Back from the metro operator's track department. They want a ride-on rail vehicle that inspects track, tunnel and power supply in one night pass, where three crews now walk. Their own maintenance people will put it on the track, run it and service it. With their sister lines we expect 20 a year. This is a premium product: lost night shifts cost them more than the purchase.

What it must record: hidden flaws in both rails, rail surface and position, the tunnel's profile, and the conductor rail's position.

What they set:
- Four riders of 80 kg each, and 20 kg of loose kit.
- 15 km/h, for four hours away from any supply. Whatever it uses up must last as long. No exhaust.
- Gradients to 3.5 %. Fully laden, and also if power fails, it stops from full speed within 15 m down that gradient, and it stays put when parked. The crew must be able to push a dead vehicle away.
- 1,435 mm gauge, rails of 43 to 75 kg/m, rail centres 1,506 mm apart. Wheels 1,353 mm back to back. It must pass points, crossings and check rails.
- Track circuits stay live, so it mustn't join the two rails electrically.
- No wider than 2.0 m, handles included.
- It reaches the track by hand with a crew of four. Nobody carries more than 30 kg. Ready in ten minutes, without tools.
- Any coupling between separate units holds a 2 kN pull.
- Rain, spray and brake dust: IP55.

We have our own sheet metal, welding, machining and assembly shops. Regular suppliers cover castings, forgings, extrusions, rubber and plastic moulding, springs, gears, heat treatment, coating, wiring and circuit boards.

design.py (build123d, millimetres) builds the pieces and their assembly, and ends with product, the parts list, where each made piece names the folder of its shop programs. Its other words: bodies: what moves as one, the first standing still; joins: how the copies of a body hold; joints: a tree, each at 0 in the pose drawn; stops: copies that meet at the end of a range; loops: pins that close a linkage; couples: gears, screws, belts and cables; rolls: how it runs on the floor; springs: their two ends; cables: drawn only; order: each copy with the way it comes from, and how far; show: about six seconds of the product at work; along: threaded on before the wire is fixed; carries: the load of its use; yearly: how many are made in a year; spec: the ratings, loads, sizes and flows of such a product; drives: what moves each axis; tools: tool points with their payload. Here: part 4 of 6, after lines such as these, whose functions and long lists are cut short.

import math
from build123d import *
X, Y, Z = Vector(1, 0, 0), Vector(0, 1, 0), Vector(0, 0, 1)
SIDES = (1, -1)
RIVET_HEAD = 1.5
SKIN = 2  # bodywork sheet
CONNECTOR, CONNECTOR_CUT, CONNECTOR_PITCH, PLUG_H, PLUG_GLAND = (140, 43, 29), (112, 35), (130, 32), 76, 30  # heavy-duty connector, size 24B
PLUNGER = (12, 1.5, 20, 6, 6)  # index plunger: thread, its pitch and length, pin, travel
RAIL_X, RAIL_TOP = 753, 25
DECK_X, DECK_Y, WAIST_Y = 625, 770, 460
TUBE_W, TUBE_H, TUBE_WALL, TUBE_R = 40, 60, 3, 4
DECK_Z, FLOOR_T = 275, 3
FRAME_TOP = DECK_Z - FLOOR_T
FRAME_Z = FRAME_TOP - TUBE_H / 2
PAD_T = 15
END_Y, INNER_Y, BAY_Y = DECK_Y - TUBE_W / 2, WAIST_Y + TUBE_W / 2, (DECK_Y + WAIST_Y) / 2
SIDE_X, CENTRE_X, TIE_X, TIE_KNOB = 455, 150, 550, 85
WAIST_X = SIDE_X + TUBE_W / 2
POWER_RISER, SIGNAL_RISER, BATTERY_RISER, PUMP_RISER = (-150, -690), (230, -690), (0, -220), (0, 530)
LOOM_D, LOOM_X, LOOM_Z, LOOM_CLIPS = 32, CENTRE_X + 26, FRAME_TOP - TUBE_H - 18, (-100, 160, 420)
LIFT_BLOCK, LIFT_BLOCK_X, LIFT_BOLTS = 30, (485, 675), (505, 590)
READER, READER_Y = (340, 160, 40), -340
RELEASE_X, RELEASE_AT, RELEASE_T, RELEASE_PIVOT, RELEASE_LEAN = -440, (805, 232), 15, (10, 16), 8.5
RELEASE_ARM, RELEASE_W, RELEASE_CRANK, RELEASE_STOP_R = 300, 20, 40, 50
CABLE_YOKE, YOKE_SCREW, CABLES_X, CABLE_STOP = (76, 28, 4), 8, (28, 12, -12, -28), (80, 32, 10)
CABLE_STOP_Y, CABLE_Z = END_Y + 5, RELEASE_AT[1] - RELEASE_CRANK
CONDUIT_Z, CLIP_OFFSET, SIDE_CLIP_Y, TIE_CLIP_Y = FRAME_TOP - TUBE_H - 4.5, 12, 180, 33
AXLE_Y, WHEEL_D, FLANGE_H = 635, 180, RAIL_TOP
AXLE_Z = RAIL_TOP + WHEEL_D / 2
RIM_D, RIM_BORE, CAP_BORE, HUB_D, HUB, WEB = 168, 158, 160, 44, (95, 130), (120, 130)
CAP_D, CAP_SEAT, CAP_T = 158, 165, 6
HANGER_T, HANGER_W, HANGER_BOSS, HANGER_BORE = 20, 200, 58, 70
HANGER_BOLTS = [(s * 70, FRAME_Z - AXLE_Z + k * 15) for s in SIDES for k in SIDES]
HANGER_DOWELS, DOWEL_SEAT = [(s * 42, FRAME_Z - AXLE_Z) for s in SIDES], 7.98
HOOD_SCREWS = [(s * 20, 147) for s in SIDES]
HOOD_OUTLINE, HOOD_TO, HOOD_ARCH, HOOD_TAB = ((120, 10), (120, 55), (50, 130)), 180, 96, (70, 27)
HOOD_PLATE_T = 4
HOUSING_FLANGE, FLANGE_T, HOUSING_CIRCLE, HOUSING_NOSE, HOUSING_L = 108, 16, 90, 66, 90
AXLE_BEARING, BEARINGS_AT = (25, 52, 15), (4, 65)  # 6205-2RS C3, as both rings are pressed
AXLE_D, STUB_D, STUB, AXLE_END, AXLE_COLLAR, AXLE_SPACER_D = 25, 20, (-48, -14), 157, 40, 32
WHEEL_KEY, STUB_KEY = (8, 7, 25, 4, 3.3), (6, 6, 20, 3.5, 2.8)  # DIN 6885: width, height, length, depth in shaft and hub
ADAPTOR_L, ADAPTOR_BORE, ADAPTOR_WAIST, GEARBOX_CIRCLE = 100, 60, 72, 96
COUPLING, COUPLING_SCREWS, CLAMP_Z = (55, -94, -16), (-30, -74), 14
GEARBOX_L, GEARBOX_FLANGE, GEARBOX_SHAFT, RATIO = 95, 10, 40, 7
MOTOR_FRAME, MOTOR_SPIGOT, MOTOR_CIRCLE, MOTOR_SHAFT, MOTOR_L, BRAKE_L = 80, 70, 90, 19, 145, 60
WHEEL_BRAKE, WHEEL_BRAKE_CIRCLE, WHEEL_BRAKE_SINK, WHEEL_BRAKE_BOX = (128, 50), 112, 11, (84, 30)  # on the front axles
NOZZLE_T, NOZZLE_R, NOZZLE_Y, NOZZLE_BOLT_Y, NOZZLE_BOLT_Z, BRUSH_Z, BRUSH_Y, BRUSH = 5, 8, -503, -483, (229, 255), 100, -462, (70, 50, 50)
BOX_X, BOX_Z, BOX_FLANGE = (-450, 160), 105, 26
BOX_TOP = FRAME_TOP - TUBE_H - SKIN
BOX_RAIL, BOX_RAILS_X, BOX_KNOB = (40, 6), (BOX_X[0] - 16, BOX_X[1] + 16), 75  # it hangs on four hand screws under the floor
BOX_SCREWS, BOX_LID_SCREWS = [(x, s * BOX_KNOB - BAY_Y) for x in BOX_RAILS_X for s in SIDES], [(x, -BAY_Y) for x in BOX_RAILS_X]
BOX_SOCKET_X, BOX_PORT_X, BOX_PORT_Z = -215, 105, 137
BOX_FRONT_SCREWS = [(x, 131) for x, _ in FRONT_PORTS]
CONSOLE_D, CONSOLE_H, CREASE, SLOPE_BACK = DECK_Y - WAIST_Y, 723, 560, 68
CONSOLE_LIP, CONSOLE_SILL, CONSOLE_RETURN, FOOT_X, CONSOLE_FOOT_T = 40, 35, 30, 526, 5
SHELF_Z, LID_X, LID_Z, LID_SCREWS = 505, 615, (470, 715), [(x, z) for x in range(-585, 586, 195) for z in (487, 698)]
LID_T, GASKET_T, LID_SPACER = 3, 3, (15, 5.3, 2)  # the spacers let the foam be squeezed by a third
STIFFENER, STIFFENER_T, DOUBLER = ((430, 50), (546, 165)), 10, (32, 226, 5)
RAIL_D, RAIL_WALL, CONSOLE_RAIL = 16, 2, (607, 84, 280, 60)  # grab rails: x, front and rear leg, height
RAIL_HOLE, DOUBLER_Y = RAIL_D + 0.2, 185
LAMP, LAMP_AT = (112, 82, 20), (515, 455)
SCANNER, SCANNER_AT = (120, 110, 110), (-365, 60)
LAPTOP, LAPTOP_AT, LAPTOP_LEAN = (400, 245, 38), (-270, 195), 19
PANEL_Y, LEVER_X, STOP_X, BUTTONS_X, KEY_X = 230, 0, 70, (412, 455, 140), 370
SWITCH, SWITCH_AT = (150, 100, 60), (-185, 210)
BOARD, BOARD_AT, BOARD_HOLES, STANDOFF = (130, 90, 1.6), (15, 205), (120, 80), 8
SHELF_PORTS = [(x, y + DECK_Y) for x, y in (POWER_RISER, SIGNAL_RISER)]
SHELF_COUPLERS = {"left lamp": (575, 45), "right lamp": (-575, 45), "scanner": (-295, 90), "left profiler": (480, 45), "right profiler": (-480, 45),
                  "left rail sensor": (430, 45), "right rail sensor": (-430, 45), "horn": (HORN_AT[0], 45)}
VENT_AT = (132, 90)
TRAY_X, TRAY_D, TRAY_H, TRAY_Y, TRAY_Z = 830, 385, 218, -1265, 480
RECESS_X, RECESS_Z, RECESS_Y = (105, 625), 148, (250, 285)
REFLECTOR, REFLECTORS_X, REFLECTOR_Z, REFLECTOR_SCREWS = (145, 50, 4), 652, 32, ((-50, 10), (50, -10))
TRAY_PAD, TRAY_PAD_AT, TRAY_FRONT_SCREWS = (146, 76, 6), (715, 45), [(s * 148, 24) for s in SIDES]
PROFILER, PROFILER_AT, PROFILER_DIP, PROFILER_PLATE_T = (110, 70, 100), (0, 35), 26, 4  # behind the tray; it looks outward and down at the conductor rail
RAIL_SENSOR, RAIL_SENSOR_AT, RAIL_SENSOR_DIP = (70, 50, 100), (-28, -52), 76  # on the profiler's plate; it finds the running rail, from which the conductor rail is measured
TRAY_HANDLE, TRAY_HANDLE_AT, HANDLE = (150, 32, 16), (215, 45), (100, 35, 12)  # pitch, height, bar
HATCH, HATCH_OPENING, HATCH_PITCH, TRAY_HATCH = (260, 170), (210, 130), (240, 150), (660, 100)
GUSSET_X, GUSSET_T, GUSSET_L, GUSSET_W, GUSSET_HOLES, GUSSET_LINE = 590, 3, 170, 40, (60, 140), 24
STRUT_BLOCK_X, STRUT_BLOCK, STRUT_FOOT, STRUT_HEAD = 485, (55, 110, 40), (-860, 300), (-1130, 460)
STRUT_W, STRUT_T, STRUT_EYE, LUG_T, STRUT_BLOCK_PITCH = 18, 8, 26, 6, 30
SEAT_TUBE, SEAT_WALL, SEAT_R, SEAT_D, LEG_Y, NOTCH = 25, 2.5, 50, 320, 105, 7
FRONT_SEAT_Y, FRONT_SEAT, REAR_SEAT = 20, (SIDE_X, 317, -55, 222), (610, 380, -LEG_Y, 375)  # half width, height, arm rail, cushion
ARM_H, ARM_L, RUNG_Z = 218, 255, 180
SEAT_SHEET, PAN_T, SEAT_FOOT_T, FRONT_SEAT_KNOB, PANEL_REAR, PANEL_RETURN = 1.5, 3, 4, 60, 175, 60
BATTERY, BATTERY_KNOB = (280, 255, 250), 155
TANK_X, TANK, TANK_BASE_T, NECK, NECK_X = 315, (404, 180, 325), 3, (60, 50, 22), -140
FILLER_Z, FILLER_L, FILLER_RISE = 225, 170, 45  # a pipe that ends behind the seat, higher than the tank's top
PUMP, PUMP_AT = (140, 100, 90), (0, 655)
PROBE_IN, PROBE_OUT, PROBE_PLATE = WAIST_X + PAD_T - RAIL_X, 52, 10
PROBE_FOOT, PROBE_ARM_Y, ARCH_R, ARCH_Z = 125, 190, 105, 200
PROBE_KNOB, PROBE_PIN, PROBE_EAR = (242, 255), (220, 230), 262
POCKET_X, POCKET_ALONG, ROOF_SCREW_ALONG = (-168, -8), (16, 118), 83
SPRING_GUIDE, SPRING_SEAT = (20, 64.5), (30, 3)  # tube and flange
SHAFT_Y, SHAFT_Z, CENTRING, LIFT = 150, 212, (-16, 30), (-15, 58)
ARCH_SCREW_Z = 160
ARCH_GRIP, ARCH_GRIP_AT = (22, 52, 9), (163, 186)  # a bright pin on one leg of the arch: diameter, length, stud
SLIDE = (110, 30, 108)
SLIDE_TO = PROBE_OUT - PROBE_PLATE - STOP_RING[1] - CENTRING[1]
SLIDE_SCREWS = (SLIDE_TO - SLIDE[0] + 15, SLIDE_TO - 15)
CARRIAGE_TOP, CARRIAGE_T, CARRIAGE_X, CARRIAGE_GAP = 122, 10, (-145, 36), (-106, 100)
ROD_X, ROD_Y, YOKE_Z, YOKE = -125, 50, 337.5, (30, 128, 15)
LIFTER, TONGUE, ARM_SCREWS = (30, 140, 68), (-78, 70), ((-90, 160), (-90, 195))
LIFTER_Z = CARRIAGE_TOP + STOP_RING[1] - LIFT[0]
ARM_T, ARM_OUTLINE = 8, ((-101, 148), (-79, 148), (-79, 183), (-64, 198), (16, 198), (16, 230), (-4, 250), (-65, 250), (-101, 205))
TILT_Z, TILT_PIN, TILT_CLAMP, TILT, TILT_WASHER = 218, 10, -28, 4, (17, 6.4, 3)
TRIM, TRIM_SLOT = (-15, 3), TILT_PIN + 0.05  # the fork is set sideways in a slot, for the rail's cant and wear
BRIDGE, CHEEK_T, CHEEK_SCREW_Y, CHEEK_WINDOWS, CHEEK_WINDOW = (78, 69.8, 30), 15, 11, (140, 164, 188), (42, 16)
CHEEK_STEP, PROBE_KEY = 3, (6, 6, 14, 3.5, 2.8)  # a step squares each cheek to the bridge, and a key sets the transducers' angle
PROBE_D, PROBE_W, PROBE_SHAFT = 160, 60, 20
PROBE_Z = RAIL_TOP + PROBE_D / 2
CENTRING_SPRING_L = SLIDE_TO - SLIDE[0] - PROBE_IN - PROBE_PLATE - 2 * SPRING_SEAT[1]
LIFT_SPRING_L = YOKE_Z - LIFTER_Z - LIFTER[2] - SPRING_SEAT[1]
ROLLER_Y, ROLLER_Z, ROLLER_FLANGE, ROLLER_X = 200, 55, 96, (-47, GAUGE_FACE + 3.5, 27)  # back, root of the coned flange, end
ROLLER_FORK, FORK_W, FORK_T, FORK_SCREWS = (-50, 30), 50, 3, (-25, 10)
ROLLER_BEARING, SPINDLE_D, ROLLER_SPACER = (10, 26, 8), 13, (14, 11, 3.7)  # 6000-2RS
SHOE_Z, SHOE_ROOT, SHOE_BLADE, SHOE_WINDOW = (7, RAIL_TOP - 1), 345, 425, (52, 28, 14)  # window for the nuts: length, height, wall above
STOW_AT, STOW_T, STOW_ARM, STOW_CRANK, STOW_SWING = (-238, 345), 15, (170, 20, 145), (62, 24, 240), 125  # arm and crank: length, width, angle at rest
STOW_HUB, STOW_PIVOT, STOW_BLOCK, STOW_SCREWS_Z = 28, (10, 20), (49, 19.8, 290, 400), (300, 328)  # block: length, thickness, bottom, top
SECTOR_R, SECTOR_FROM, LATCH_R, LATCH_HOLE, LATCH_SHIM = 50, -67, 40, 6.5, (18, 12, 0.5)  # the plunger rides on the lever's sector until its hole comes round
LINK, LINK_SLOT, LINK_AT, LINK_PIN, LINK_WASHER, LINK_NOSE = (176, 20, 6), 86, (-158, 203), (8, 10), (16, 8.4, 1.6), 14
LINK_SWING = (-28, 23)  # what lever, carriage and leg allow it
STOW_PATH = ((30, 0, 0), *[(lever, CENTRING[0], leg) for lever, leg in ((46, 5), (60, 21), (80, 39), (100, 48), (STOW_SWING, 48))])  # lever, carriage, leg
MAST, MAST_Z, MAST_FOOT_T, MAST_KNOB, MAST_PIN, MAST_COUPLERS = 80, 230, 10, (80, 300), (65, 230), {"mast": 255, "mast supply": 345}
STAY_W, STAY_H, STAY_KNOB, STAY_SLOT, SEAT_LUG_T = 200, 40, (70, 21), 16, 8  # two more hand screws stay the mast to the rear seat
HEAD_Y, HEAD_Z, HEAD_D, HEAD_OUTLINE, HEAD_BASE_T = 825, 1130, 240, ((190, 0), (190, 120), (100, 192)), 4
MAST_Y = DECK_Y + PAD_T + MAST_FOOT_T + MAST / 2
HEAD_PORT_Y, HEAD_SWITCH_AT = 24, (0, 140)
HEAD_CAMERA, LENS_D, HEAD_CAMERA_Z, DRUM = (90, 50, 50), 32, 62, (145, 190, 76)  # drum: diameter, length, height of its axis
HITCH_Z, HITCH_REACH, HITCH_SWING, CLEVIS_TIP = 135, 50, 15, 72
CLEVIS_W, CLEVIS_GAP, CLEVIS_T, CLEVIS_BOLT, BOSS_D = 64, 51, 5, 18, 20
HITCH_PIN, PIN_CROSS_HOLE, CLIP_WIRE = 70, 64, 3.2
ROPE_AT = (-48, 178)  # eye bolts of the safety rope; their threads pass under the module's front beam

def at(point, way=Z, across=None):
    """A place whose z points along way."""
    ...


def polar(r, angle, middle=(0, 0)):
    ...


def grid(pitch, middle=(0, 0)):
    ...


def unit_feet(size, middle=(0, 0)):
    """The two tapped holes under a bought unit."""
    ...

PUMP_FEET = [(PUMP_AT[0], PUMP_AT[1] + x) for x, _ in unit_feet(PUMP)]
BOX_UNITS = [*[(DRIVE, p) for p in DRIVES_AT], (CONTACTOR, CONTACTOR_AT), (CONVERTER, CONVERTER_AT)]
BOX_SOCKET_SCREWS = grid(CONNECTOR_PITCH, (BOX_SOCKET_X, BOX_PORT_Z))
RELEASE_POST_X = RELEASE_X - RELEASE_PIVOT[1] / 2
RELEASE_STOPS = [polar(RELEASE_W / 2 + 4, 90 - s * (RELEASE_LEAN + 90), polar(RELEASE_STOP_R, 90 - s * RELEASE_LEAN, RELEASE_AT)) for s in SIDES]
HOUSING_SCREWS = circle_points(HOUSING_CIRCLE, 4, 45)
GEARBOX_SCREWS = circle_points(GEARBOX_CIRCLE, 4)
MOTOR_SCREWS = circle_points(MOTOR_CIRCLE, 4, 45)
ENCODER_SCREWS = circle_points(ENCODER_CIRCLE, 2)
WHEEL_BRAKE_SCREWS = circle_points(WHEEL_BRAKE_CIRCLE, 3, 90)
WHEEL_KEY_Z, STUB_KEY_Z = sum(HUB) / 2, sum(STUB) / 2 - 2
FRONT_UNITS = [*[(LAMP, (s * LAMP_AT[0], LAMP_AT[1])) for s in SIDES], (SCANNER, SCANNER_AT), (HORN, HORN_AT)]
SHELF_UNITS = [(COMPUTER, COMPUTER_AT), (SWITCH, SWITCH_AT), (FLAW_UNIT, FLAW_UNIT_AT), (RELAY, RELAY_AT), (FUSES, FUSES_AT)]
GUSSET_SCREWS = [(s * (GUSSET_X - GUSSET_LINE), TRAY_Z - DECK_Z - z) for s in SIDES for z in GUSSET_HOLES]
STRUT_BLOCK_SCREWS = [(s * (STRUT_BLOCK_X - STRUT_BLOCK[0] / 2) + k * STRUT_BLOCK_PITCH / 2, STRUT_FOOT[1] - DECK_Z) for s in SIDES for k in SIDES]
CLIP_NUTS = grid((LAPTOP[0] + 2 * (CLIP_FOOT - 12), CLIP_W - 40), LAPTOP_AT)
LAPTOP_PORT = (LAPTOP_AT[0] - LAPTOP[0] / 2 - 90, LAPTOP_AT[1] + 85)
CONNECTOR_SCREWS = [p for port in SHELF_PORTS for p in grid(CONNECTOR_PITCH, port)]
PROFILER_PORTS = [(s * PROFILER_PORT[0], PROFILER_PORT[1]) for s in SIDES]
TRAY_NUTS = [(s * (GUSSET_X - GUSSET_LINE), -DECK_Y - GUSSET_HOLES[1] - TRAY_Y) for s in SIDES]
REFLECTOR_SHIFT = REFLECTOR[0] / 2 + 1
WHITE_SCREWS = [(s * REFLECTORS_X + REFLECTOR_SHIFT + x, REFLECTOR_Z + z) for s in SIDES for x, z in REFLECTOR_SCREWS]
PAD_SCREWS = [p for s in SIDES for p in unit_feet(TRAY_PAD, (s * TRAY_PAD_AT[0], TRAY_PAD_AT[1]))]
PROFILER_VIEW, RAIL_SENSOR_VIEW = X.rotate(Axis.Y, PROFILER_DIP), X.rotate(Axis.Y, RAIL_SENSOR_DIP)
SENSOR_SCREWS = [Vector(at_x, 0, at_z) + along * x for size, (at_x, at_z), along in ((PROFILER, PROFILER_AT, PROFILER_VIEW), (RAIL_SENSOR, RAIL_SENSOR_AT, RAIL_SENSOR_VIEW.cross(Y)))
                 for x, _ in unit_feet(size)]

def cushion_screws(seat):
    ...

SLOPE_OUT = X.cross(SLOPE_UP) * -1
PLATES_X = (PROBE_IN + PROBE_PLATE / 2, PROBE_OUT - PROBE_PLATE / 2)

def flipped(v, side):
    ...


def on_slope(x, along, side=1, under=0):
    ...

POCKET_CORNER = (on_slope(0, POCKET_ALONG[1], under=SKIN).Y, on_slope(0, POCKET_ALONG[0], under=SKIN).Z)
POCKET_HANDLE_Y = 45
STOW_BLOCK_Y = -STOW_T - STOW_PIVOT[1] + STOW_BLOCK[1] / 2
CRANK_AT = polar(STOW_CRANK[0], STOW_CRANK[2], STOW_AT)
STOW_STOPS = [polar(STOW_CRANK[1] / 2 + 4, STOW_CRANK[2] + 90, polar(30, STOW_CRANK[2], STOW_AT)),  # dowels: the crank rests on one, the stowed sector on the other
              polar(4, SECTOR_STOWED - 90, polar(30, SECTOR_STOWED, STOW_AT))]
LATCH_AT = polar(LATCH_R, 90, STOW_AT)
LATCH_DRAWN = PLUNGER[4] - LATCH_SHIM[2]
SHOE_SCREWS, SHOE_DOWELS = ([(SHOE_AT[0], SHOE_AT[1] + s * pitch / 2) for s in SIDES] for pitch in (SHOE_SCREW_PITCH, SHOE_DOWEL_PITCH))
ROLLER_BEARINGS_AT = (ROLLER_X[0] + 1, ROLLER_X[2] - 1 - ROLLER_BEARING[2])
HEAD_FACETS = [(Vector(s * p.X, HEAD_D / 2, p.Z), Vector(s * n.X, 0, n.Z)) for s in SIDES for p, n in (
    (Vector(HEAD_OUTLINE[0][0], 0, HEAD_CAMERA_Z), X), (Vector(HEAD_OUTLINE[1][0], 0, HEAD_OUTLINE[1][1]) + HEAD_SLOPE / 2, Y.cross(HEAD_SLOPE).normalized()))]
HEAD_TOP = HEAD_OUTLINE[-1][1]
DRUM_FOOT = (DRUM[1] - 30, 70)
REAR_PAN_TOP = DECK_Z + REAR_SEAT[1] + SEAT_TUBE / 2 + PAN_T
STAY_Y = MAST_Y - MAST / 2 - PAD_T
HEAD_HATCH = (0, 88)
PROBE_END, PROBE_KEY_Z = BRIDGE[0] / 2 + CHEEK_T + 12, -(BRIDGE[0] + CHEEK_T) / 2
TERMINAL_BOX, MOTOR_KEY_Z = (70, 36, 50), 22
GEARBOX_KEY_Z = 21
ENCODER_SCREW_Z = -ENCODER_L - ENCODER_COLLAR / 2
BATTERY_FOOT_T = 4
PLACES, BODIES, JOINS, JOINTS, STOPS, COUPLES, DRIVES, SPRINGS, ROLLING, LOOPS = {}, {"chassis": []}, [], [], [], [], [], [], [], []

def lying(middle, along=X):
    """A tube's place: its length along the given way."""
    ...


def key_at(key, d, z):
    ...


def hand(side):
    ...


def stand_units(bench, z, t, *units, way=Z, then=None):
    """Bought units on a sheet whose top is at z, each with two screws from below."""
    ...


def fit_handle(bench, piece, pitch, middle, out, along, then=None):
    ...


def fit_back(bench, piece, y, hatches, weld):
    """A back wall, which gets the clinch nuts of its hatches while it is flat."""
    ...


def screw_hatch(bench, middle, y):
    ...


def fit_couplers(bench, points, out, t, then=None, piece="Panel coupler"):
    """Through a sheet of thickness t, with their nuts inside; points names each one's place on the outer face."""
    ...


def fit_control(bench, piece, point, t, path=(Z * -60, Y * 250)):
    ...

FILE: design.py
def build_wheel_unit(main, side, end, plate):
    wheel, driven = f"{'rear' if end > 0 else 'front'} {hand(side)} wheel", end > 0
    unit = main.aside(at((side * DECK_X, end * AXLE_Y, AXLE_Z), X * side, Y * side))
    unit.steps = main.steps
    unit.fit("Dowel 8x24", [(*p, -12) for p in HANGER_DOWELS], Z, press=plate)
    unit.put("Hanger")
    unit.fit("Cap screw M10x25, thread lock", [(*p, HANGER_T - 10.5) for p in HANGER_BOLTS], Z)
    cartridge, rings = unit.aside(), (("Axle bearing inner", wheel), ("Axle bearing outer", None))
    housing = cartridge.put("Bearing housing")
    outer = cartridge.unit(Pos(0, 0, BEARINGS_AT[1]), -Z, 100, *rings)
    cartridge.put("Shaft seal", at((0, 0, HOUSING_L), -Z), Z, press=housing)
    axle = cartridge.put("Axle" if driven else "Front axle", travel=210, body=wheel, press=outer[0])
    cartridge.put("Axle spacer", Pos(0, 0, BEARINGS_AT[0] + AXLE_BEARING[2]), -Z, 180, wheel)
    inner = cartridge.unit(Pos(0, 0, BEARINGS_AT[0]), -Z, 130, *rings)
    JOINS.extend([[outer[1], housing, "press"], [inner[1], housing, "press"], [inner[0], axle, "press"]])
    cartridge.fit("Axle locknut", [(0, 0, BEARINGS_AT[0])], -Z, 120, wheel)
    cartridge.put("Key 8x7x25", key_at(WHEEL_KEY, AXLE_D, WHEEL_KEY_Z - 2), travel=20, body=wheel, press=axle)
    cartridge.put("Key 6x6x20", key_at(STUB_KEY, STUB_D, STUB_KEY_Z), travel=20, body=wheel, press=axle)
    unit.take(wheel + " cartridge", cartridge, Z, 150)
    rearward = Rot(0, 0, 90 - 90 * side)  # the way that a front brake's sockets point
    unit.put(*(("Motor adaptor", Location()) if driven else ("Bearing cap", rearward)), way=-Z, travel=120)
    unit.fit("Cap screw M8x50, thread lock", [(*p, HANGER_T + FLANGE_T) for p in HOUSING_SCREWS], Z, 150)
    JOINTS.append({"name": wheel, "type": "hinge", "on": "chassis", "moves": wheel, "at": unit.point((0, 0, RAIL_X - DECK_X)), "axis": [1, 0, 0]})
    if driven:
        rotor, face = hand(side) + " rotor", -ADAPTOR_L - GEARBOX_L
        unit.put("Jaw coupling", way=-Z, travel=100, body=wheel)
        gearbox = unit.aside(Pos(0, 0, -ADAPTOR_L))
        _, output, hub = gearbox.unit(Location(), Z, 60, ("Gearbox case", None), ("Gearbox output", wheel), ("Gearbox input", rotor))
        gearbox.put("Key 6x6x20", key_at(STUB_KEY, STUB_D, GEARBOX_KEY_Z), travel=60, body=wheel, press=output)
        unit.take(wheel + " gearbox", gearbox, -Z, 60)
        unit.fit("Cap screw M6x25, thread lock", [(*p, -ADAPTOR_L - GEARBOX_FLANGE) for p in GEARBOX_SCREWS], -Z, 120)
        unit.fit("Set screw M6x12, thread lock", [(0, -STUB_D / 2 - 12, z) for z in COUPLING_SCREWS], -Y, 60, wheel)
        keyed = unit.aside(Pos(0, 0, face))
        motor = keyed.unit(Location(), Z, 60, ("Motor stator", None), ("Motor rotor", rotor))
        keyed.put("Key 6x6x20", key_at(STUB_KEY, MOTOR_SHAFT, MOTOR_KEY_Z), travel=60, body=rotor, press=motor[1])
        unit.take(wheel + " motor", keyed, -Z, 60)
        unit.fit("Cap screw M6x20, thread lock", [(*p, face - 10) for p in MOTOR_SCREWS], -Z, 230)
        unit.fit("Set screw M6x12, thread lock", [(0, -MOTOR_SHAFT / 2 - 12, face + CLAMP_Z)], -Y, 60, rotor)
        JOINTS.append({"name": rotor, "type": "hinge", "on": "chassis", "moves": rotor, "at": unit.point((0, 0, face)), "axis": [1, 0, 0]})
        COUPLES.append({"follows": rotor, "drive": wheel, "ratio": RATIO, "between": [hub, output], "unit": True})
        DRIVES.append({"joint": wheel, "by": motor, "rated": 21, "peak": 45, "speed": 2740, "brake": True})
    else:
        back = -FLANGE_T - WHEEL_BRAKE[1]
        brake = [unit.add("Wheel brake case", Pos(0, 0, -FLANGE_T) * rearward), unit.add("Wheel brake rotor", Pos(0, 0, -FLANGE_T), wheel)]
        unit.step(brake, -Z, 100)
        JOINTS[-1]["holds_by"] = brake
        unit.fit("Cap screw M6x50, thread lock", [(side * x, side * y, back + WHEEL_BRAKE_SINK) for x, y in WHEEL_BRAKE_SCREWS], -Z, 70)
        unit.unit(Pos(0, 0, back), -Z, 50, ("Encoder case", None), ("Encoder hub", wheel))
        unit.fit("Set screw M4x8, thread lock", [(0, -STUB_D / 2 - 8, back + ENCODER_SCREW_Z)], -Y, 60, wheel)
        unit.fit("Button screw M5x10, thread lock", [(*p, back - SKIN) for p in ENCODER_SCREWS], -Z, 60)
    tyred = unit.aside(body=wheel)
    rim = tyred.put("Wheel")
    ROLLING.append([wheel, tyred.put("Tyre", travel=100, overmould=rim)])
    unit.take(wheel, tyred, Z, 150)
    unit.fit("Wheel washer", [(0, 0, HUB[1])], Z, 60, wheel)
    unit.fit("Wheel nut", [(0, 0, HUB[1] + 3)], Z, 60, wheel)
    unit.put("Wheel cap", body=wheel)
    unit.fit("Cap screw M6x20, thread lock", [(0, 0, CAP_SEAT + CAP_T - 4)], Z, body=wheel)
    hood = unit.aside()
    skin = hood.put("Hood")
    hood.put("Hood plate", Pos(0, 0, HANGER_T), -Z, weld=skin)
    hood.put("Hood cheek", Pos(0, 0, HOOD_TO - SKIN), weld=skin)
    unit.take(wheel + " hood", hood, Y, 150)
    unit.fit("Button screw M6x12, thread lock", [(*p, HANGER_T + HOOD_PLATE_T) for p in HOOD_SCREWS], Z, 180)


def build_underside(main):
    under = FRAME_TOP - TUBE_H - RIVET_HEAD
    main.put("RFID reader", at((0, READER_Y, under), -Z, X), travel=150)
    main.fit("Cap screw M6x20, thread lock", [(s * CENTRE_X, READER_Y, under - 4) for s in SIDES], -Z, 130)
    box = main.aside()
    shell = box.put("Drive box")
    box.fit("Clinch nut M5", [(x, SKIN - DECK_Y, z) for x, z in BOX_FRONT_SCREWS], Y, press=shell)
    box.fit("Button screw M5x10, thread lock", [(x, -DECK_Y, z) for x, z in BOX_FRONT_SCREWS], -Y)
    box.fit("Clinch nut M6", [(*p, BOX_TOP - SKIN) for p in BOX_SCREWS], -Z, press=shell)
    box.fit("Clinch nut M5", [(*p, BOX_TOP - SKIN) for p in BOX_LID_SCREWS], -Z, press=shell)
    box.fit("Clinch nut M4", [(x, -WAIST_Y - SKIN, z) for x, z in BOX_SOCKET_SCREWS], -Y, press=shell)
    outlet = at((BOX_SOCKET_X, -WAIST_Y, BOX_PORT_Z), -Y, X)
    socket = box.put("Drive box socket", outlet, Y)
    box.fit("Button screw M4x10, thread lock", [(x, 4 - WAIST_Y, z) for x, z in BOX_SOCKET_SCREWS], Y, 60)
    box.fit("Grommet 40", [(BOX_PORT_X, -WAIST_Y, BOX_PORT_Z)], Y, snap=shell)
    stand_units(box, BOX_Z + SKIN, SKIN, *[(piece, *unit) for piece, unit in zip(("Motor drive", "Motor drive", "Contactor", "DC converter"), BOX_UNITS)])
    box.fit("Grommet 40", [(*POWER_RISER, BOX_TOP + SKIN)], Z, snap=box.put("Drive box lid", Pos(0, 0, BOX_TOP)))
    box.fit("Button screw M5x10, thread lock", [(*p, BOX_TOP + SKIN) for p in BOX_LID_SCREWS], Z)
    main.take("drive box", box, -Z)
    main.fit("Drive box hand screw", [(*p, BOX_TOP + SKIN + BOX_RAIL[1]) for p in BOX_SCREWS], Z, 100)
    main.put("Loom plug", outlet * Pos(0, 0, -CONNECTOR[2]), Y, snap=socket)
    for s in SIDES:
        for y in LOOM_CLIPS:
            main.put("Loom clip", lying((s * CENTRE_X, y, FRAME_TOP - TUBE_H), X * s), -Z)
        main.fit("Tapping screw", [(s * CENTRE_X, y, FRAME_TOP - TUBE_H - 2) for y in LOOM_CLIPS], -Z, 100)
        main.put(hand(s).title() + " nozzle bracket", Pos(s * DECK_X, NOZZLE_Y, 0), Y, 100)
        main.fit("Cap screw M6x20, thread lock", [(s * (DECK_X + NOZZLE_T), NOZZLE_BOLT_Y, z) for z in NOZZLE_BOLT_Z], X * s, 200)
        main.put("Rail brush", at((s * RAIL_X, BRUSH_Y, BRUSH_Z), -Z, X), Y, 100)
        main.fit("Button screw M5x12, thread lock", [(*p, BRUSH_Z + NOZZLE_T) for p in unit_feet(BRUSH, (s * RAIL_X, BRUSH_Y))], Z, 200)
        main.fit("Spray nozzle", [(s * RAIL_X, BRUSH_Y, BRUSH_Z)], Z, 200)
        for end in SIDES:
            y = end * (DECK_Y + LIFT_BLOCK / 2)
            main.put("Lifting block", lying((s * LIFT_BLOCK_X[0], y, FRAME_Z), X * s), Y * end)
            main.fit("Cap screw M8x80", [(s * x, end * (DECK_Y + LIFT_BLOCK), FRAME_Z) for x in LIFT_BOLTS], Y * end, 100)
            main.fit("Lock nut M8", [(s * x, end * (DECK_Y - TUBE_W), FRAME_Z) for x in LIFT_BOLTS], Y * -end, 20)
            main.fit("Lifting grip", [(s * LIFT_BLOCK_X[1], y, FRAME_Z)], X * s, 160)


RELEASE_UP = Z.rotate(Axis.X, -RELEASE_LEAN)
YOKE_BACK = RELEASE_UP.cross(X)
YOKE_AT = Vector(RELEASE_X, *RELEASE_AT) - RELEASE_UP * RELEASE_CRANK + YOKE_BACK * RELEASE_W / 2


def build_release(main, post):
    """The brakes' own springs draw the lever back when it is let go."""
    rests = main.fit("Dowel 8x24", [(RELEASE_POST_X - 12, *p) for p in RELEASE_STOPS], X, press=post)
    main.fit("Bowden adjuster", [(RELEASE_X + x, CABLE_STOP_Y, CABLE_Z) for x in CABLES_X], -Y, 30)
    crank, pivot = main.aside(body="brake release"), Vector(RELEASE_X, *RELEASE_AT)
    lever = crank.put("Release lever", at(pivot - X * RELEASE_T / 2, X, RELEASE_UP))
    crank.fit("Ball knob", [pivot + RELEASE_UP * RELEASE_ARM], RELEASE_UP)
    crank.put("Cable yoke", at(YOKE_AT, YOKE_BACK, X))
    crank.fit("Button screw M5x12, thread lock", [YOKE_AT + YOKE_BACK * CABLE_YOKE[2] + RELEASE_UP * (s * YOKE_SCREW) for s in SIDES], YOKE_BACK)
    main.take("release lever", crank, [X * 15, Y * 100])
    main.fit("Shoulder screw 10x16, thread lock", [(RELEASE_POST_X, *RELEASE_AT)], X, 60)
    main.joint("brake release", "hinge", "chassis", pivot, X, range=[0, 2 * RELEASE_LEAN], holds_by="hand")
    STOPS.extend({"joint": "brake release", "at": angle, "between": [lever, rest]} for angle, rest in zip((0, 2 * RELEASE_LEAN), rests))
    clips = [(Vector(s * x, y, FRAME_TOP - TUBE_H), way) for s in SIDES for k in SIDES for x, y, way in ((SIDE_X, k * SIDE_CLIP_Y, X * -s), (CENTRE_X, BAY_Y + k * TIE_CLIP_Y, Y * k))]
    for p, way in clips:
        main.put("Conduit clip", lying(p, way), -Z)
    main.fit("Tapping screw", [p - Z * 2 for p, _ in clips], -Z, 100)


def build_deck(main):
    front, rear = (main.put(row + " floor", Pos(0, 0, FRAME_TOP)) for row in ("Front", "Rear"))
    for piece, riser, floor in (("Edge trim", POWER_RISER, front), ("Edge trim", SIGNAL_RISER, front), ("Grommet 60, 3 mm", BATTERY_RISER, front), ("Grommet 40, 3 mm", PUMP_RISER, rear)):
        main.put(piece, Pos(*riser, DECK_Z), snap=floor)
    main.fit("Locating pin", [(s * TIE_X, -BAY_Y, FRAME_TOP + RIVET_HEAD) for s in SIDES], Z)
    main.fit("Locating pin", [(s * MAST_PIN[0], DECK_Y + PAD_T, MAST_PIN[1]) for s in SIDES], Y)
    for s in SIDES:
        main.fit("Locating pin", [(s * (WAIST_X + PAD_T), k * PROBE_PIN[0], PROBE_PIN[1]) for k in SIDES], X * s, 400)
    main.put("Pump", lying((*PUMP_AT, DECK_Z), Y))
    main.fit("Button screw M5x10, thread lock", [(*p, FRAME_TOP) for p in PUMP_FEET], -Z, 250)


def build_stow_lever(module, name, stow, link, lift):
    on_y = lambda p, y: Vector(p[0], y, p[1])
    arm, pull = on_y(polar(1, STOW_ARM[2]), 0), (on_y(CRANK_AT, 0) - on_y(LINK_AT, 0)).normalized()
    bracket = module.aside()
    bar = bracket.put("Stow block", Pos(0, STOW_BLOCK_Y, 0))
    rests = bracket.fit("Dowel 8x24", [on_y(p, -STOW_T - 12) for p in STOW_STOPS], Y, press=bar)
    module.take(name + " stow block", bracket, Z, 100)
    module.fit("Cap screw M6x25, thread lock", [(PROBE_IN, STOW_BLOCK_Y, z) for z in STOW_SCREWS_Z], -X)
    crank, outer_washer = module.aside(body=stow), LINK_PIN[1] - LINK_WASHER[2]
    lever = crank.put("Stow lever", at(on_y(STOW_AT, 0), -Y, arm))
    crank.fit("Ball knob", [on_y(STOW_AT, -STOW_T / 2) + arm * STOW_ARM[0]], arm)
    crank.fit("Link washer", [on_y(CRANK_AT, 0)], Y)
    crank.put("Stow link", at(on_y(LINK_AT, (LINK_PIN[1] - LINK[2]) / 2), Y, pull), body=link)
    crank.fit("Link washer", [on_y(CRANK_AT, outer_washer)], Y)
    crank.fit("Shoulder screw 8x10, thread lock", [on_y(CRANK_AT, 0)], Y)
    module.fit("Link washer", [on_y(LINK_AT, 0)], Y, 8, lift, [Z * 200])
    module.take(name + " stow lever", crank, Z)
    module.fit("Shoulder screw 10x20, thread lock", [on_y(STOW_AT, -STOW_T)], -Y, 50, stow)
    module.fit("Link washer", [on_y(LINK_AT, outer_washer)], Y, 4, lift, [Z * 200])
    module.fit("Shoulder screw 8x10, thread lock", [on_y(LINK_AT, 0)], Y, 24, lift, [Z * 200])
    LOOPS.append({"type": "slot", "between": [link, stow], "at": module.point(on_y(CRANK_AT, LINK_PIN[1] / 2)), "axis": module.way(Y), "along": module.way(pull)})
    return lever, rests

def build_probe(main, side):
    name = hand(side) + " probe"
    centring, lift, tilt, wheel, stow, link, latch = (f"{name} {axis}" for axis in ("centring", "lift", "fork", "wheel", "stow", "link", "latch"))
    module = main.aside(lying((side * RAIL_X, 0, 0), X * side))
    inner = module.put("Probe inner plate", Pos(PROBE_IN, 0, 0))
    arms = [module.put("Probe arm", lying(((PROBE_IN + PROBE_OUT) / 2, s * PROBE_ARM_Y, PROBE_FOOT + TUBE_H / 2)), X, weld=inner) for s in SIDES]
    module.put("Probe arch", Pos(PROBE_OUT - PROBE_PLATE, 0, 0), X, weld=arms)
    module.fit("Button screw M5x10, thread lock", [(PROBE_OUT, s * SHAFT_Y, ARCH_SCREW_Z) for s in SIDES], X)
    module.fit("Arch grip", [(PROBE_OUT, *ARCH_GRIP_AT)], X)

    fork = module.aside(body=tilt)
    bridge = fork.put("Fork bridge", Pos(0, 0, TILT_Z))
    for s in SIDES:
        fork.put("Fork cheek", at((s * BRIDGE[0] / 2, 0, PROBE_Z), X * s, Y * s), travel=40)
        fork.fit("Cap screw M6x20, thread lock", [(s * (BRIDGE[0] / 2 + CHEEK_T - 6.5), k * CHEEK_SCREW_Y, TILT_Z) for k in SIDES], X * s)
        if s > 0:
            axle = at((0, 0, PROBE_Z), X, Y)
            core, _ = fork.unit(axle, -X, 120, ("Probe core", None), ("Probe tyre", wheel))
            fork.put("Key 6x6x14", axle * key_at(PROBE_KEY, PROBE_SHAFT, PROBE_KEY_Z), [Z * 10, X * -60], press=core)
    for s in SIDES:
        fork.fit("Probe nut", [(s * (BRIDGE[0] / 2 + CHEEK_T), 0, PROBE_Z)], X * s)

    leg = module.aside(body=lift)
    lifter = leg.put("Lift block", Pos(ROD_X, 0, LIFTER_Z))
    for z, way in ((LIFTER_Z + LIFTER[2], Z), (LIFTER_Z, -Z)):
        leg.fit("Ball bush", [(ROD_X, s * ROD_Y, z) for s in SIDES], way, press=lifter)
    cheeks = []
    for s in SIDES:
        cheeks.append(leg.put("Lift arm", Pos(0, s * (TONGUE[1] + ARM_T) / 2, 0), X, 100))
        leg.fit("Cap screw M6x20, thread lock", [(x, s * (TONGUE[1] / 2 + ARM_T), z) for x, z in ARM_SCREWS], Y * s)
    leg.take(name + " holder", fork, -Z, 150)
    pin = leg.put("Tilt pin", at((0, -45, TILT_Z), Y), travel=110, body=tilt, press=bridge)
    clamps = []
    for s in SIDES:
        clamps += leg.fit("Clamp washer", [(TILT_CLAMP, s * (TONGUE[1] / 2 + ARM_T), TILT_Z)], Y * s, body=tilt)
        clamps += leg.fit("Cap screw M6x20, thread lock", [(TILT_CLAMP, s * (TONGUE[1] / 2 + ARM_T + TILT_WASHER[2]), TILT_Z)], Y * s, body=tilt)

    carriage, under = module.aside(body=centring), CARRIAGE_TOP - CARRIAGE_T
    plate = carriage.put("Carriage plate", Pos(0, 0, CARRIAGE_TOP))
    carriage.fit("Dowel 8x24", [(x, s * y, CARRIAGE_TOP) for s in SIDES for x, y in SHOE_DOWELS], -Z, press=plate)
    slides = []
    for s in SIDES:
        slides.append(carriage.put("Slide block", Pos(SLIDE_TO - SLIDE[0] / 2, s * SHAFT_Y, CARRIAGE_TOP)))
        carriage.fit("Cap screw M6x20, thread lock", [(x, s * SHAFT_Y, under) for x in SLIDE_SCREWS], -Z)
        for x, way in ((SLIDE_TO, X), (SLIDE_TO - SLIDE[0], -X)):
            carriage.fit("Ball bush", [(x, s * SHAFT_Y, SHAFT_Z)], way, press=slides[-1])
        carriage.put("Roller fork", Pos(0, s * ROLLER_Y, ROLLER_Z), -Z)
        carriage.fit("Button screw M6x12, thread lock", [(x, s * ROLLER_Y, under - FORK_T) for x in FORK_SCREWS], -Z, 100)
        spin = f"{name} roller {1 + (s < 0)}"
        roller, rings = carriage.aside(at((0, s * ROLLER_Y, ROLLER_Z), X, Y)), (("Roller bearing inner", None), ("Roller bearing outer", spin))
        tread = roller.put("Guide roller", body=spin)
        first = roller.unit(Pos(0, 0, ROLLER_BEARINGS_AT[0]), -Z, 30, *rings)
        roller.put("Roller spindle", travel=100)
        second = roller.unit(Pos(0, 0, ROLLER_BEARINGS_AT[1]), Z, 30, *rings)
        JOINS.extend([[first[1], tread, "press"], [second[1], tread, "press"]])
        for z, way in ((ROLLER_BEARINGS_AT[0], -Z), (ROLLER_BEARINGS_AT[1] + ROLLER_BEARING[2], Z)):
            roller.fit("Roller spacer", [(0, 0, z)], way)
        carriage.take(spin, roller, -Z, 100)
        for x, way in zip(ROLLER_FORK, (-X, X)):
            carriage.fit("Button screw M6x12, thread lock", [Vector(x, s * ROLLER_Y, ROLLER_Z) + way * FORK_T], way)
        carriage.put(hand(s).title() + " guide shoe", lying((0, 0, 0), X * s), -Z)
        carriage.fit("Cap screw M8x40", [(x, s * y, CARRIAGE_TOP) for x, y in SHOE_SCREWS], Z, 60)
        for piece, z in (("Link washer", 0), ("Lock nut M8", LINK_WASHER[2])):
            carriage.fit(piece, [(x, s * y, under - SHOE_WINDOW[2] - z) for x, y in SHOE_SCREWS], -Z, 16 - z, then=[X * -60])
        JOINTS.append({"name": spin, "type": "hinge", "on": centring, "moves": spin, "at": module.point((0, s * ROLLER_Y, ROLLER_Z)), "axis": [1, 0, 0]})
    pads = carriage.fit("Stop ring", [(ROD_X, s * ROD_Y, CARRIAGE_TOP) for s in SIDES], Z)
    carriage.take(name + " leg", leg, Z)
    seats = carriage.fit("Spring guide", [(ROD_X, s * ROD_Y, LIFTER_Z + LIFTER[2]) for s in SIDES], Z, body=lift)
    coils = carriage.fit("Lift spring", [(ROD_X, s * ROD_Y, YOKE_Z - LIFT_SPRING_L) for s in SIDES], Z, 80)
    rods = carriage.fit("Lift rod", [(ROD_X, s * ROD_Y, CARRIAGE_TOP) for s in SIDES], Z, 240)
    carriage.fit("Cap screw M8x25, thread lock", [(ROD_X, s * ROD_Y, under) for s in SIDES], -Z)
    yoke = carriage.put("Rod yoke", Pos(ROD_X, 0, YOKE_Z))
    carriage.fit("Cap screw M8x25, thread lock", [(ROD_X, s * ROD_Y, YOKE_Z + YOKE[2]) for s in SIDES], Z)

    module.take(name + " carriage", carriage, -Z)
    buffers = [module.put("Stop ring", at((PROBE_OUT - PROBE_PLATE, s * SHAFT_Y, SHAFT_Z), -X), Z, 200) for s in SIDES]
    pushers, spring_x = [], PROBE_IN + PROBE_PLATE + SPRING_SEAT[1]
    for s in SIDES:
        pack = module.aside(Pos(0, s * SHAFT_Y, SHAFT_Z))
        pushers.append(pack.put("Centring spring", at((spring_x, 0, 0), X)))
        ends = [pack.put("Spring guide", at((x, 0, 0), way), -way, 80, body) for x, way, body in ((PROBE_IN + PROBE_PLATE, X, None), (SLIDE_TO - SLIDE[0], -X, centring))]
        module.take(f"{name} spring {1 + (s < 0)}", pack, Z, 200)
    shafts = module.fit("Centring shaft", [(PROBE_OUT - PROBE_PLATE, s * SHAFT_Y, SHAFT_Z) for s in SIDES], -X, 330)
    JOINS.extend([ring, shaft, "press"] for ring, shaft in zip(buffers + pads, shafts + rods))
    module.fit("Cap screw M8x25, thread lock", [(PROBE_OUT, s * SHAFT_Y, SHAFT_Z) for s in SIDES], X)
    lever, rests = build_stow_lever(module, name, stow, link, lift)
    cover = module.aside()
    roof = cover.put("Probe roof")
    for s in SIDES:
        corner = Vector(sum(POCKET_X) / 2, s * POCKET_CORNER[0], POCKET_CORNER[1])
        cover.put("Handle pocket", lying(corner, X * s), -Z, 120, weld=roof)
    for s in SIDES:
        fit_handle(cover, "Black handle", HANDLE[0], Vector(sum(POCKET_X) / 2, s * (POCKET_CORNER[0] + POCKET_HANDLE_Y), POCKET_CORNER[1]), Z, X)
    module.take(name + " cover", cover, Z)
    for s in SIDES:
        module.fit("Button screw M5x10, thread lock", [on_slope(x, ROOF_SCREW_ALONG, s) for x in PLATES_X], flipped(SLOPE_OUT, s))
    seat = Vector(LATCH_AT[0], STOW_BLOCK_Y - STOW_BLOCK[1] / 2, LATCH_AT[1])
    module.fit("Shim washer", [seat], -Y)
    plunger = at(seat - Y * LATCH_SHIM[2], -Y)
    catch = [module.add("Index plunger body", plunger), module.add("Index plunger pin", plunger * Pos(0, 0, LATCH_DRAWN), latch)]
    module.step(catch, -Y, 60)
    main.take(name, module, X * side, 400)
    module.steps = main.steps
    module.fit("Hand screw", [(PROBE_IN + PROBE_PLATE, s * PROBE_KNOB[0], PROBE_KNOB[1]) for s in SIDES], X, 380)

    module.joint(centring, "slide", "chassis", (0, SHAFT_Y, SHAFT_Z), X, range=list(CENTRING), after={stow: 0, lift: 0}, holds_by="load")
    module.joint(lift, "slide", centring, (ROD_X, ROD_Y, LIFTER_Z), Z, range=list(LIFT), after={stow: 0, centring: 0}, holds_by="load")
    module.joint(tilt, "turn-slide", lift, (0, 0, TILT_Z), X, about=module.way(Y), range={"slide": list(TRIM), "turn": [-TILT, TILT]}, holds_by=[clamps[0], cheeks[0]])
    # The lever's link takes carriage and leg with it
    module.joint(stow, "hinge", "chassis", (STOW_AT[0], -STOW_T / 2, STOW_AT[1]), Y, range=[0, STOW_SWING], after={centring: CENTRING[0], lift: STOW_PATH[-1][2]}, holds_by="hand")
    module.joint(link, "hinge", lift, (LINK_AT[0], LINK_PIN[1] / 2, LINK_AT[1]), Y, range=list(LINK_SWING))
    module.joint(latch, "slide", "chassis", seat, Y, range=[LATCH_DRAWN - PLUNGER[4], LATCH_DRAWN], after={centring: CENTRING[0], lift: STOW_PATH[-1][2], stow: STOW_SWING}, holds_by=catch)
    JOINTS.append({"name": wheel, "type": "hinge", "on": tilt, "moves": wheel, "at": module.point((0, 0, PROBE_Z)), "axis": [1, 0, 0]})
    STOPS.extend({"joint": joint, "at": value, "between": pair} for joint, value, pair in (
        (centring, CENTRING[1], [slides[0], buffers[0]]), (centring, CENTRING[0], ends), (lift, LIFT[0], [lifter, pads[0]]), (lift, LIFT[1], [seats[0], yoke]),
        (tilt + ".turn", -TILT, [clamps[1], cheeks[0]]), (tilt + ".turn", TILT, [clamps[1], cheeks[0]]), (tilt + ".slide", TRIM[0], [clamps[1], cheeks[0]]), (tilt + ".slide", TRIM[1], [pin, cheeks[0]]),
        (stow, 0, [lever, rests[0]]), (stow, STOW_SWING, [lever, rests[1]])))
    for s, coil, pusher in zip(SIDES, coils, pushers):
        SPRINGS.append({"copy": coil, "from": [lift, module.point((ROD_X, s * ROD_Y, YOKE_Z - LIFT_SPRING_L))], "to": [centring, module.point((ROD_X, s * ROD_Y, YOKE_Z))]})
        SPRINGS.append({"copy": pusher, "from": ["chassis", module.point((spring_x, s * SHAFT_Y, SHAFT_Z))],
                        "to": [centring, module.point((spring_x + CENTRING_SPRING_L, s * SHAFT_Y, SHAFT_Z))]})


def build_stores(main):
    for s in SIDES:
        main.put("Battery pack", Pos(s * CENTRE_X, FRONT_SEAT_Y, DECK_Z), travel=300)
        main.fit("Hand screw", [(s * CENTRE_X, FRONT_SEAT_Y + k * BATTERY_KNOB, DECK_Z + BATTERY_FOOT_T) for k in SIDES], Z, 300)
        tank = main.aside(lying((s * TANK_X, BAY_Y, DECK_Z), X * s))
        base = tank.put("Tank base")
        top = tank.put("Tank top", weld=base)
        tank.put("Tank wall", Pos(0, -s * (TANK[1] - SKIN) / 2, 0), Y * -s, 100, weld=[base, top])
        wall = tank.put("Tank rear wall", Pos(0, s * (TANK[1] - SKIN) / 2, 0), Y * s, 100, weld=[base, top])
        root, rise = Vector(NECK_X, s * TANK[1] / 2, FILLER_Z), (Y * s).rotate(Axis.X, s * FILLER_RISE)
        pipe = tank.put("Filler pipe", at(root, rise, rise.cross(X) * -s), weld=wall)
        tank.put("Tank neck", at(root + rise * FILLER_L, rise), weld=pipe)
        tank.put("Filler cap", at(root + rise * (FILLER_L + NECK[2]), rise))
        tank.put("Tank neck", Pos(NECK_X, 0, TANK[2]), weld=top)
        tank.put("Tank cap", Pos(NECK_X, 0, TANK[2] + NECK[2]), travel=TANK[2] + 20)
        main.take(hand(s) + " tank", tank, Z, 400)
        main.fit("Hand screw", [(s * TANK_X, y, DECK_Z + TANK_BASE_T) for y in (INNER_Y, END_Y)], Z, 400)


def build_seat(main, row, y, size, knob_x, knob_y):
    half, height, arm_y, cushion_x = size
    seat, top, rear = main.aside(Pos(0, y, DECK_Z)), height + SEAT_TUBE / 2, row == "Rear"
    ring = seat.put(row + " seat ring", Pos(0, 0, height))
    legs = {(s, k): seat.put(row + " seat leg", Pos(s * half, k * LEG_Y, 0), -Z, weld=ring) for s in SIDES for k in SIDES}
    if rear:
        seat.put("Seat rung", at((0, -LEG_Y, RUNG_Z), X, -Y), -Z, 220, weld=[legs[s, -1] for s in SIDES])
    for s in SIDES:
        foot = seat.put(row + " seat foot", lying((s * knob_x, 0, 0), X * s), -Z, weld=[legs[s, k] for k in SIDES])
        rail = seat.put("Arm rail", Pos(s * half, arm_y, height), weld=ring)
        seat.fit("Round tube plug", [(s * half, arm_y + ARM_L, height + ARM_H)], Y, press=rail)
        if rear:
            seat.put("Seat side", lying((s * (half + SEAT_TUBE / 2), 0, SEAT_FOOT_T + height / 2)) * Rot(0, 90 - 90 * s, 0), X * s, 100, weld=[foot, legs[s, -1]])
    pan = seat.put(row + " seat pan", Pos(0, 0, top), travel=260, weld=ring)
    if rear:
        seat.put("Seat lug", Pos(0, STAY_Y - y, top + PAN_T), weld=pan)
    for s in SIDES:
        seat.put("Cushion", Pos(s * cushion_x, 0, top + PAN_T), travel=260)
    seat.fit("Button screw M6x12, thread lock", [(*p, top) for p in cushion_screws(size)], -Z)
    if rear:
        fit_control(seat, "Stop button", (0, 0, top + PAN_T), PAN_T)
    main.take(row.lower() + " seat", seat, Z, 700)
    for s in SIDES:
        main.fit("Hand screw", [(s * knob_x, y + k * knob_y, DECK_Z + SEAT_FOOT_T) for k in SIDES], Z, 120, then=[Y * -300, X * s * 400] if rear else [X * s * 500])


def build_console(main):
    console = main.aside(Pos(0, -DECK_Y, DECK_Z))
    shell = console.put("Console shell")
    shelf = console.put("Console shelf", way=X, travel=1300, weld=shell)
    for s, piece in zip(SIDES, ("Console foot", "Slotted console foot")):
        doubler = console.put("Rail doubler", Pos(s * CONSOLE_RAIL[0], DOUBLER_Y, CONSOLE_H - SKIN), X * s, weld=shell)
        side = console.put(hand(s).title() + " console side", Pos(s * DECK_X, 0, 0), X * s, weld=[shell, shelf, doubler])
        foot = console.put(piece, at((s * TIE_X, CONSOLE_D / 2, (1 - s) * CONSOLE_FOOT_T / 2), Z * s, X * s), -Z, weld=[shell, side])
        console.put("Console stiffener", lying((0, SKIN + STIFFENER_T / 2, 0), X * s), [Y * 40, X * s * -60, Y * 300], weld=[shell, side, foot])
        console.put("Grab rail", Pos(s * CONSOLE_RAIL[0], CONSOLE_RAIL[1], CONSOLE_H), weld=doubler)
    # Clinch nuts and standoffs are pressed in while shell and shelf are still flat; here they follow the welding
    console.fit("Clinch nut M5", [(*p, CONSOLE_H - SKIN) for p in CLIP_NUTS], -Z, 10, press=shell)
    for sheet, above in ((shell, True), (shelf, False)):
        console.fit("Clinch nut M5", [(x, CONSOLE_D - SKIN, z) for x, z in LID_SCREWS if (z > SHELF_Z) == above], -Y, 10, then=[Z * -50, Y * 100], press=sheet)
    console.fit("Standoff M3x8", [(*p, SHELF_Z - SKIN) for p in grid(BOARD_HOLES, BOARD_AT)], Z, 20, press=shelf)
    console.fit("Clinch nut M4", [(*p, SHELF_Z) for p in CONNECTOR_SCREWS], Z, 40, then=[Y * 300], press=shelf)
    sockets = [console.put("Console socket", Pos(*p, SHELF_Z - SKIN), [Z * -60, Y * 300]) for p in SHELF_PORTS]
    console.fit("Button screw M4x10, thread lock", [(*p, SHELF_Z - SKIN - 4) for p in CONNECTOR_SCREWS], -Z, 60, then=[Y * 300])
    for piece, points in (("Panel coupler", SHELF_COUPLERS), ("Vent", {"vent": VENT_AT})):
        fit_couplers(console, {name: (*p, SHELF_Z - SKIN) for name, p in points.items()}, -Z, SKIN, [Y * 300], piece)
    console.fit("Grommet 40", [(x, 0, z) for x, z in PROFILER_PORTS], -Y, snap=shell)
    fit_couplers(console, {"laptop": (*LAPTOP_PORT, CONSOLE_H)}, Z, SKIN, [Y * 100])
    board_z = SHELF_Z - SKIN + STANDOFF
    console.put("Controller board", Pos(*BOARD_AT, board_z), Y, 200)
    console.fit("Board screw", [(*p, board_z + BOARD[2]) for p in grid(BOARD_HOLES, BOARD_AT)], Z, 20)
    for piece, x in (("Drive lever", LEVER_X), ("Stop button", STOP_X), ("Key switch", KEY_X), *[("Push button", x) for x in BUTTONS_X]):
        fit_control(console, piece, (x, PANEL_Y, CONSOLE_H), SKIN)
    stand_units(console, SHELF_Z, SKIN, *[(piece, *unit) for piece, unit in zip(("Computer", "Network switch", "Ultrasonic unit", "Safety relay", "Fuse block"), SHELF_UNITS)], way=[Z * 30, Y * 350], then=[Y * 350])
    console.put("Lid gasket", Pos(0, CONSOLE_D, 0), Y)
    console.fit("Lid spacer", [(x, CONSOLE_D, z) for x, z in LID_SCREWS], Y)
    console.put("Console lid", Pos(0, CONSOLE_D + LID_SPACER[2], 0), Y)
    console.fit("Button screw M5x10, thread lock", [(x, CONSOLE_D + LID_SPACER[2] + LID_T, z) for x, z in LID_SCREWS], Y)
    for size, (x, z) in FRONT_UNITS:
        place = at((x, 0, z), -Y, X)
        if size == LAMP:
            console.unit(place, -Y, 60, ("Lamp housing", None), ("Lamp lens", None))
        else:
            console.put("Obstacle scanner" if size == SCANNER else "Horn", place)
        console.fit("Button screw M5x10, thread lock", [(p, SKIN, z) for p, _ in unit_feet(size, (x, z))], Y, 400)
    for s in SIDES:
        console.put("Strut block", at((s * (STRUT_BLOCK_X - STRUT_BLOCK[0] / 2), 0, STRUT_FOOT[1] - DECK_Z), Z * s, X * s), -Y)
        console.put("Tray gusset", at((s * GUSSET_X, 0, TRAY_Z - DECK_Z), X * -s, -Y if s < 0 else -Z), -Y)
    console.fit("Cap screw M6x25, thread lock", [(x, SKIN + STIFFENER_T, z) for x, z in STRUT_BLOCK_SCREWS], Y)
    console.fit("Button screw M6x12, thread lock", [(x, -GUSSET_T, z) for x, z in GUSSET_SCREWS], -Y)
    clips = [lying((LAPTOP_AT[0] + s * LAPTOP[0] / 2, LAPTOP_AT[1], CONSOLE_H), X * s) for s in SIDES]
    console.put("Laptop clip", clips[0])
    console.fit("Button screw M5x10, thread lock", [(*p, CONSOLE_H + SKIN) for p in CLIP_NUTS[:2]], Z)
    console.put("Laptop", Pos(*LAPTOP_AT, CONSOLE_H), [X * -19, Z * 120])
    console.put("Laptop clip", clips[1], [X * -19, Z * 120])
    console.fit("Thumb screw", [(*p, CONSOLE_H + SKIN) for p in CLIP_NUTS[2:]], Z)
    main.take("console", console, Z, 1000)
    for s in SIDES:
        main.fit("Hand screw", [(s * TIE_X, -BAY_Y + k * TIE_KNOB, DECK_Z + CONSOLE_FOOT_T) for k in SIDES], Z, 130, then=[Y * 300, X * s * 400])
    for riser, socket in zip((POWER_RISER, SIGNAL_RISER), sockets):
        main.put("Loom plug", Pos(*riser, DECK_Z + SHELF_Z - SKIN - CONNECTOR[2]), [Z * -40, Y * 300], snap=socket)  # two levers are swung over its pegs by hand


def build_tray(main):
    tray = main.aside(Pos(0, TRAY_Y, TRAY_Z))
    skin = tray.put("Tray skin")
    pans = [tray.put("Tray pan", Pos(s * sum(RECESS_X) / 2, 0, RECESS_Z), Z, 100, weld=skin) for s in SIDES]
    rib_x = STRUT_BLOCK_X - LUG_T / 2
    ribs = [tray.put("Tray rib", Pos(s * rib_x, 0, 0), -Z, 160, weld=pan) for s, pan in zip(SIDES, pans)]
    flat = tray.aside()
    floor = flat.put("Tray floor", weld=[skin, *ribs])
    flat.fit("Clinch nut M6", [(*p, SKIN) for p in TRAY_NUTS], Z, press=floor)
    tray.take("tray floor", flat, -Z, 60)
    front = tray.put("Tray front", way=-Y, weld=[skin, floor, *pans, *ribs])
    fit_back(tray, "Tray back", TRAY_D - SKIN, [(s * TRAY_HATCH[0], TRAY_HATCH[1]) for s in SIDES], [skin, floor, *ribs])
    for s in SIDES:
        tray.put("Tray lug", at((s * (STRUT_BLOCK_X - LUG_T), STRUT_HEAD[0] - TRAY_Y, STRUT_HEAD[1] - TRAY_Z), X * s, Y * s), -Z, weld=floor)
    for s in SIDES:
        fit_handle(tray, "Bright handle", TRAY_HANDLE[0], (s * TRAY_X, *TRAY_HANDLE_AT), X * s, Y, [X * s * -130, Y * 350])
        sensor, outward = tray.aside(Pos(s * TRAY_HATCH[0], TRAY_D, TRAY_HATCH[1])), lambda v: Vector(s * v.X, 0, v.Z)
        sensor.put("Profiler plate", lying(Y * PROFILER_PLATE_T / 2, X * s))
        for piece, (x, z), along in (("Third rail profiler", PROFILER_AT, outward(PROFILER_VIEW)), ("Rail sensor", RAIL_SENSOR_AT, outward(RAIL_SENSOR_VIEW).cross(Y))):
            sensor.put(piece, at((s * x, PROFILER_PLATE_T, z), Y, along))
        sensor.fit("Button screw M5x10, thread lock", [outward(p) for p in SENSOR_SCREWS], -Y)
        tray.take(hand(s) + " profiler", sensor, Y, 60)
        screw_hatch(tray, (s * TRAY_HATCH[0], TRAY_HATCH[1]), TRAY_D + PROFILER_PLATE_T)
        tray.put("Tray pad", Pos(s * TRAY_PAD_AT[0], TRAY_PAD_AT[1], -TRAY_PAD[2]), -Z)
        tray.put("Red reflector", at((s * REFLECTORS_X - REFLECTOR_SHIFT, 0, REFLECTOR_Z), -Y, X), glue=front)  # it sticks by its foam tape
        tray.put("White reflector", at((s * REFLECTORS_X + REFLECTOR_SHIFT, 0, REFLECTOR_Z), -Y, X))
    tray.fit("Tapping screw", [*[(x, -REFLECTOR[2], z) for x, z in WHITE_SCREWS], *[(x, 0, z) for x, z in TRAY_FRONT_SCREWS]], -Y)
    tray.fit("Tapping screw", [(*p, -TRAY_PAD[2]) for p in PAD_SCREWS], -Z)
    struts = tray.aside(Pos(0, -TRAY_Y, -TRAY_Z))
    struts.steps = tray.steps
    for s in SIDES:
        foot, head = (Vector(s * STRUT_BLOCK_X, *p) for p in (STRUT_FOOT, STRUT_HEAD))
        struts.put("Tray strut", at((foot + head) / 2, X * s, head - foot), -Z, 100)
        struts.fit("Cap screw M8x25, thread lock", [head + X * s * STRUT_T], X * s)
        struts.fit("Lock nut M8", [head - X * s * LUG_T], X * -s)
    # The tray goes on after the console and comes off before it, by four hand screws: without it the console stands by itself
    main.take("tray", tray, -Y, 500)
    main.fit("Black hand screw M6", [(x, y + TRAY_Y, TRAY_Z - GUSSET_T) for x, y in TRAY_NUTS], -Z, 30)
    for s in SIDES:
        main.fit("Black hand screw M8", [(s * (STRUT_BLOCK_X + STRUT_T), *STRUT_FOOT)], X * s)


def build_mast(main):
    mast = main.aside()
    foot = mast.put("Mast foot", Pos(0, DECK_Y + PAD_T, 0))
    post = mast.put("Mast post", at((0, MAST_Y, (MAST_Z + HEAD_Z - HEAD_BASE_T) / 2), X, Z), Y, weld=foot)
    mast.put("Mast stay", Pos(0, STAY_Y, REAR_PAN_TOP + STAY_KNOB[1]), -Y, weld=post)
    head = mast.aside(Pos(0, HEAD_Y, HEAD_Z))
    head.steps = mast.steps
    base = head.put("Head base", weld=post)
    shell = head.put("Head shell", weld=base)
    head.put("Head front", way=-Y, weld=[shell, base])
    fit_back(head, "Head back", HEAD_D - SKIN, [HEAD_HATCH], [shell, base])
    head.put("Tunnel scanner", lying((0, HEAD_D / 2, HEAD_TOP), Y))
    head.fit("Button screw M5x10, thread lock", [(0, HEAD_D / 2 + x, HEAD_TOP - SKIN) for x, _ in unit_feet(DRUM_FOOT)], -Z, 100, then=[Y * 300])
    for p, out in sorted(HEAD_FACETS, key=lambda facet: facet[0].Z):
        inside = p - out * (SKIN + 15 + HEAD_CAMERA[2] / 2)
        head.put("Tunnel camera", at(p - out * SKIN, -out, Y), [out * -10, Vector(0, HEAD_D / 2, HEAD_HATCH[1]) - inside, Y * 250])
        head.fit("Button screw M5x10, thread lock", [p + Y * x for x, _ in unit_feet(HEAD_CAMERA)], out)
    stand_units(head, 0, HEAD_BASE_T, ("Network switch", SWITCH, HEAD_SWITCH_AT), way=[Z * 35, Y * 300])
    head.put("Hatch", at((HEAD_HATCH[0], HEAD_D, HEAD_HATCH[1]), Y, X))
    screw_hatch(head, HEAD_HATCH, HEAD_D + SKIN)
    fit_couplers(mast, {name: (MAST / 2, MAST_Y, z) for name, z in MAST_COUPLERS.items()}, X, TUBE_WALL, [Z * -160])
    main.take("mast", mast, [Y * 30, Z * 300])
    main.fit("Hand screw", [(s * x, MAST_Y - MAST / 2, z) for s in SIDES for x, z in (MAST_KNOB, (STAY_KNOB[0], REAR_PAN_TOP + STAY_KNOB[1]))], Y, 100)


def fit_clevis(bench, name, y, way):
    bench.put("Eye bolt", at((ROPE_AT[0], y, ROPE_AT[1]), Y * way, Z))
    clevis = bench.aside(lying((0, y, HITCH_Z), X * way))
    fork = clevis.put("Clevis")
    for s in SIDES:
        clevis.put("Clevis boss", at((0, HITCH_REACH, s * CLEVIS_GAP / 2), Z * -s), Y, weld=fork)
    bench.take(name, clevis, Y * way, 100)
    bench.fit("Cap screw M8x20, thread lock", [(s * CLEVIS_BOLT, y + way * CLEVIS_T, HITCH_Z) for s in SIDES], Y * way, 100)


def fit_hitch_pin(bench, y, body):
    top = HITCH_Z + CLEVIS_GAP / 2 + CLEVIS_T
    pin = bench.put("Hitch pin", Pos(0, y, top), travel=160, body=body)
    bench.put("R-clip", Pos(0, y, top - PIN_CROSS_HOLE), -X, body=body, snap=pin)
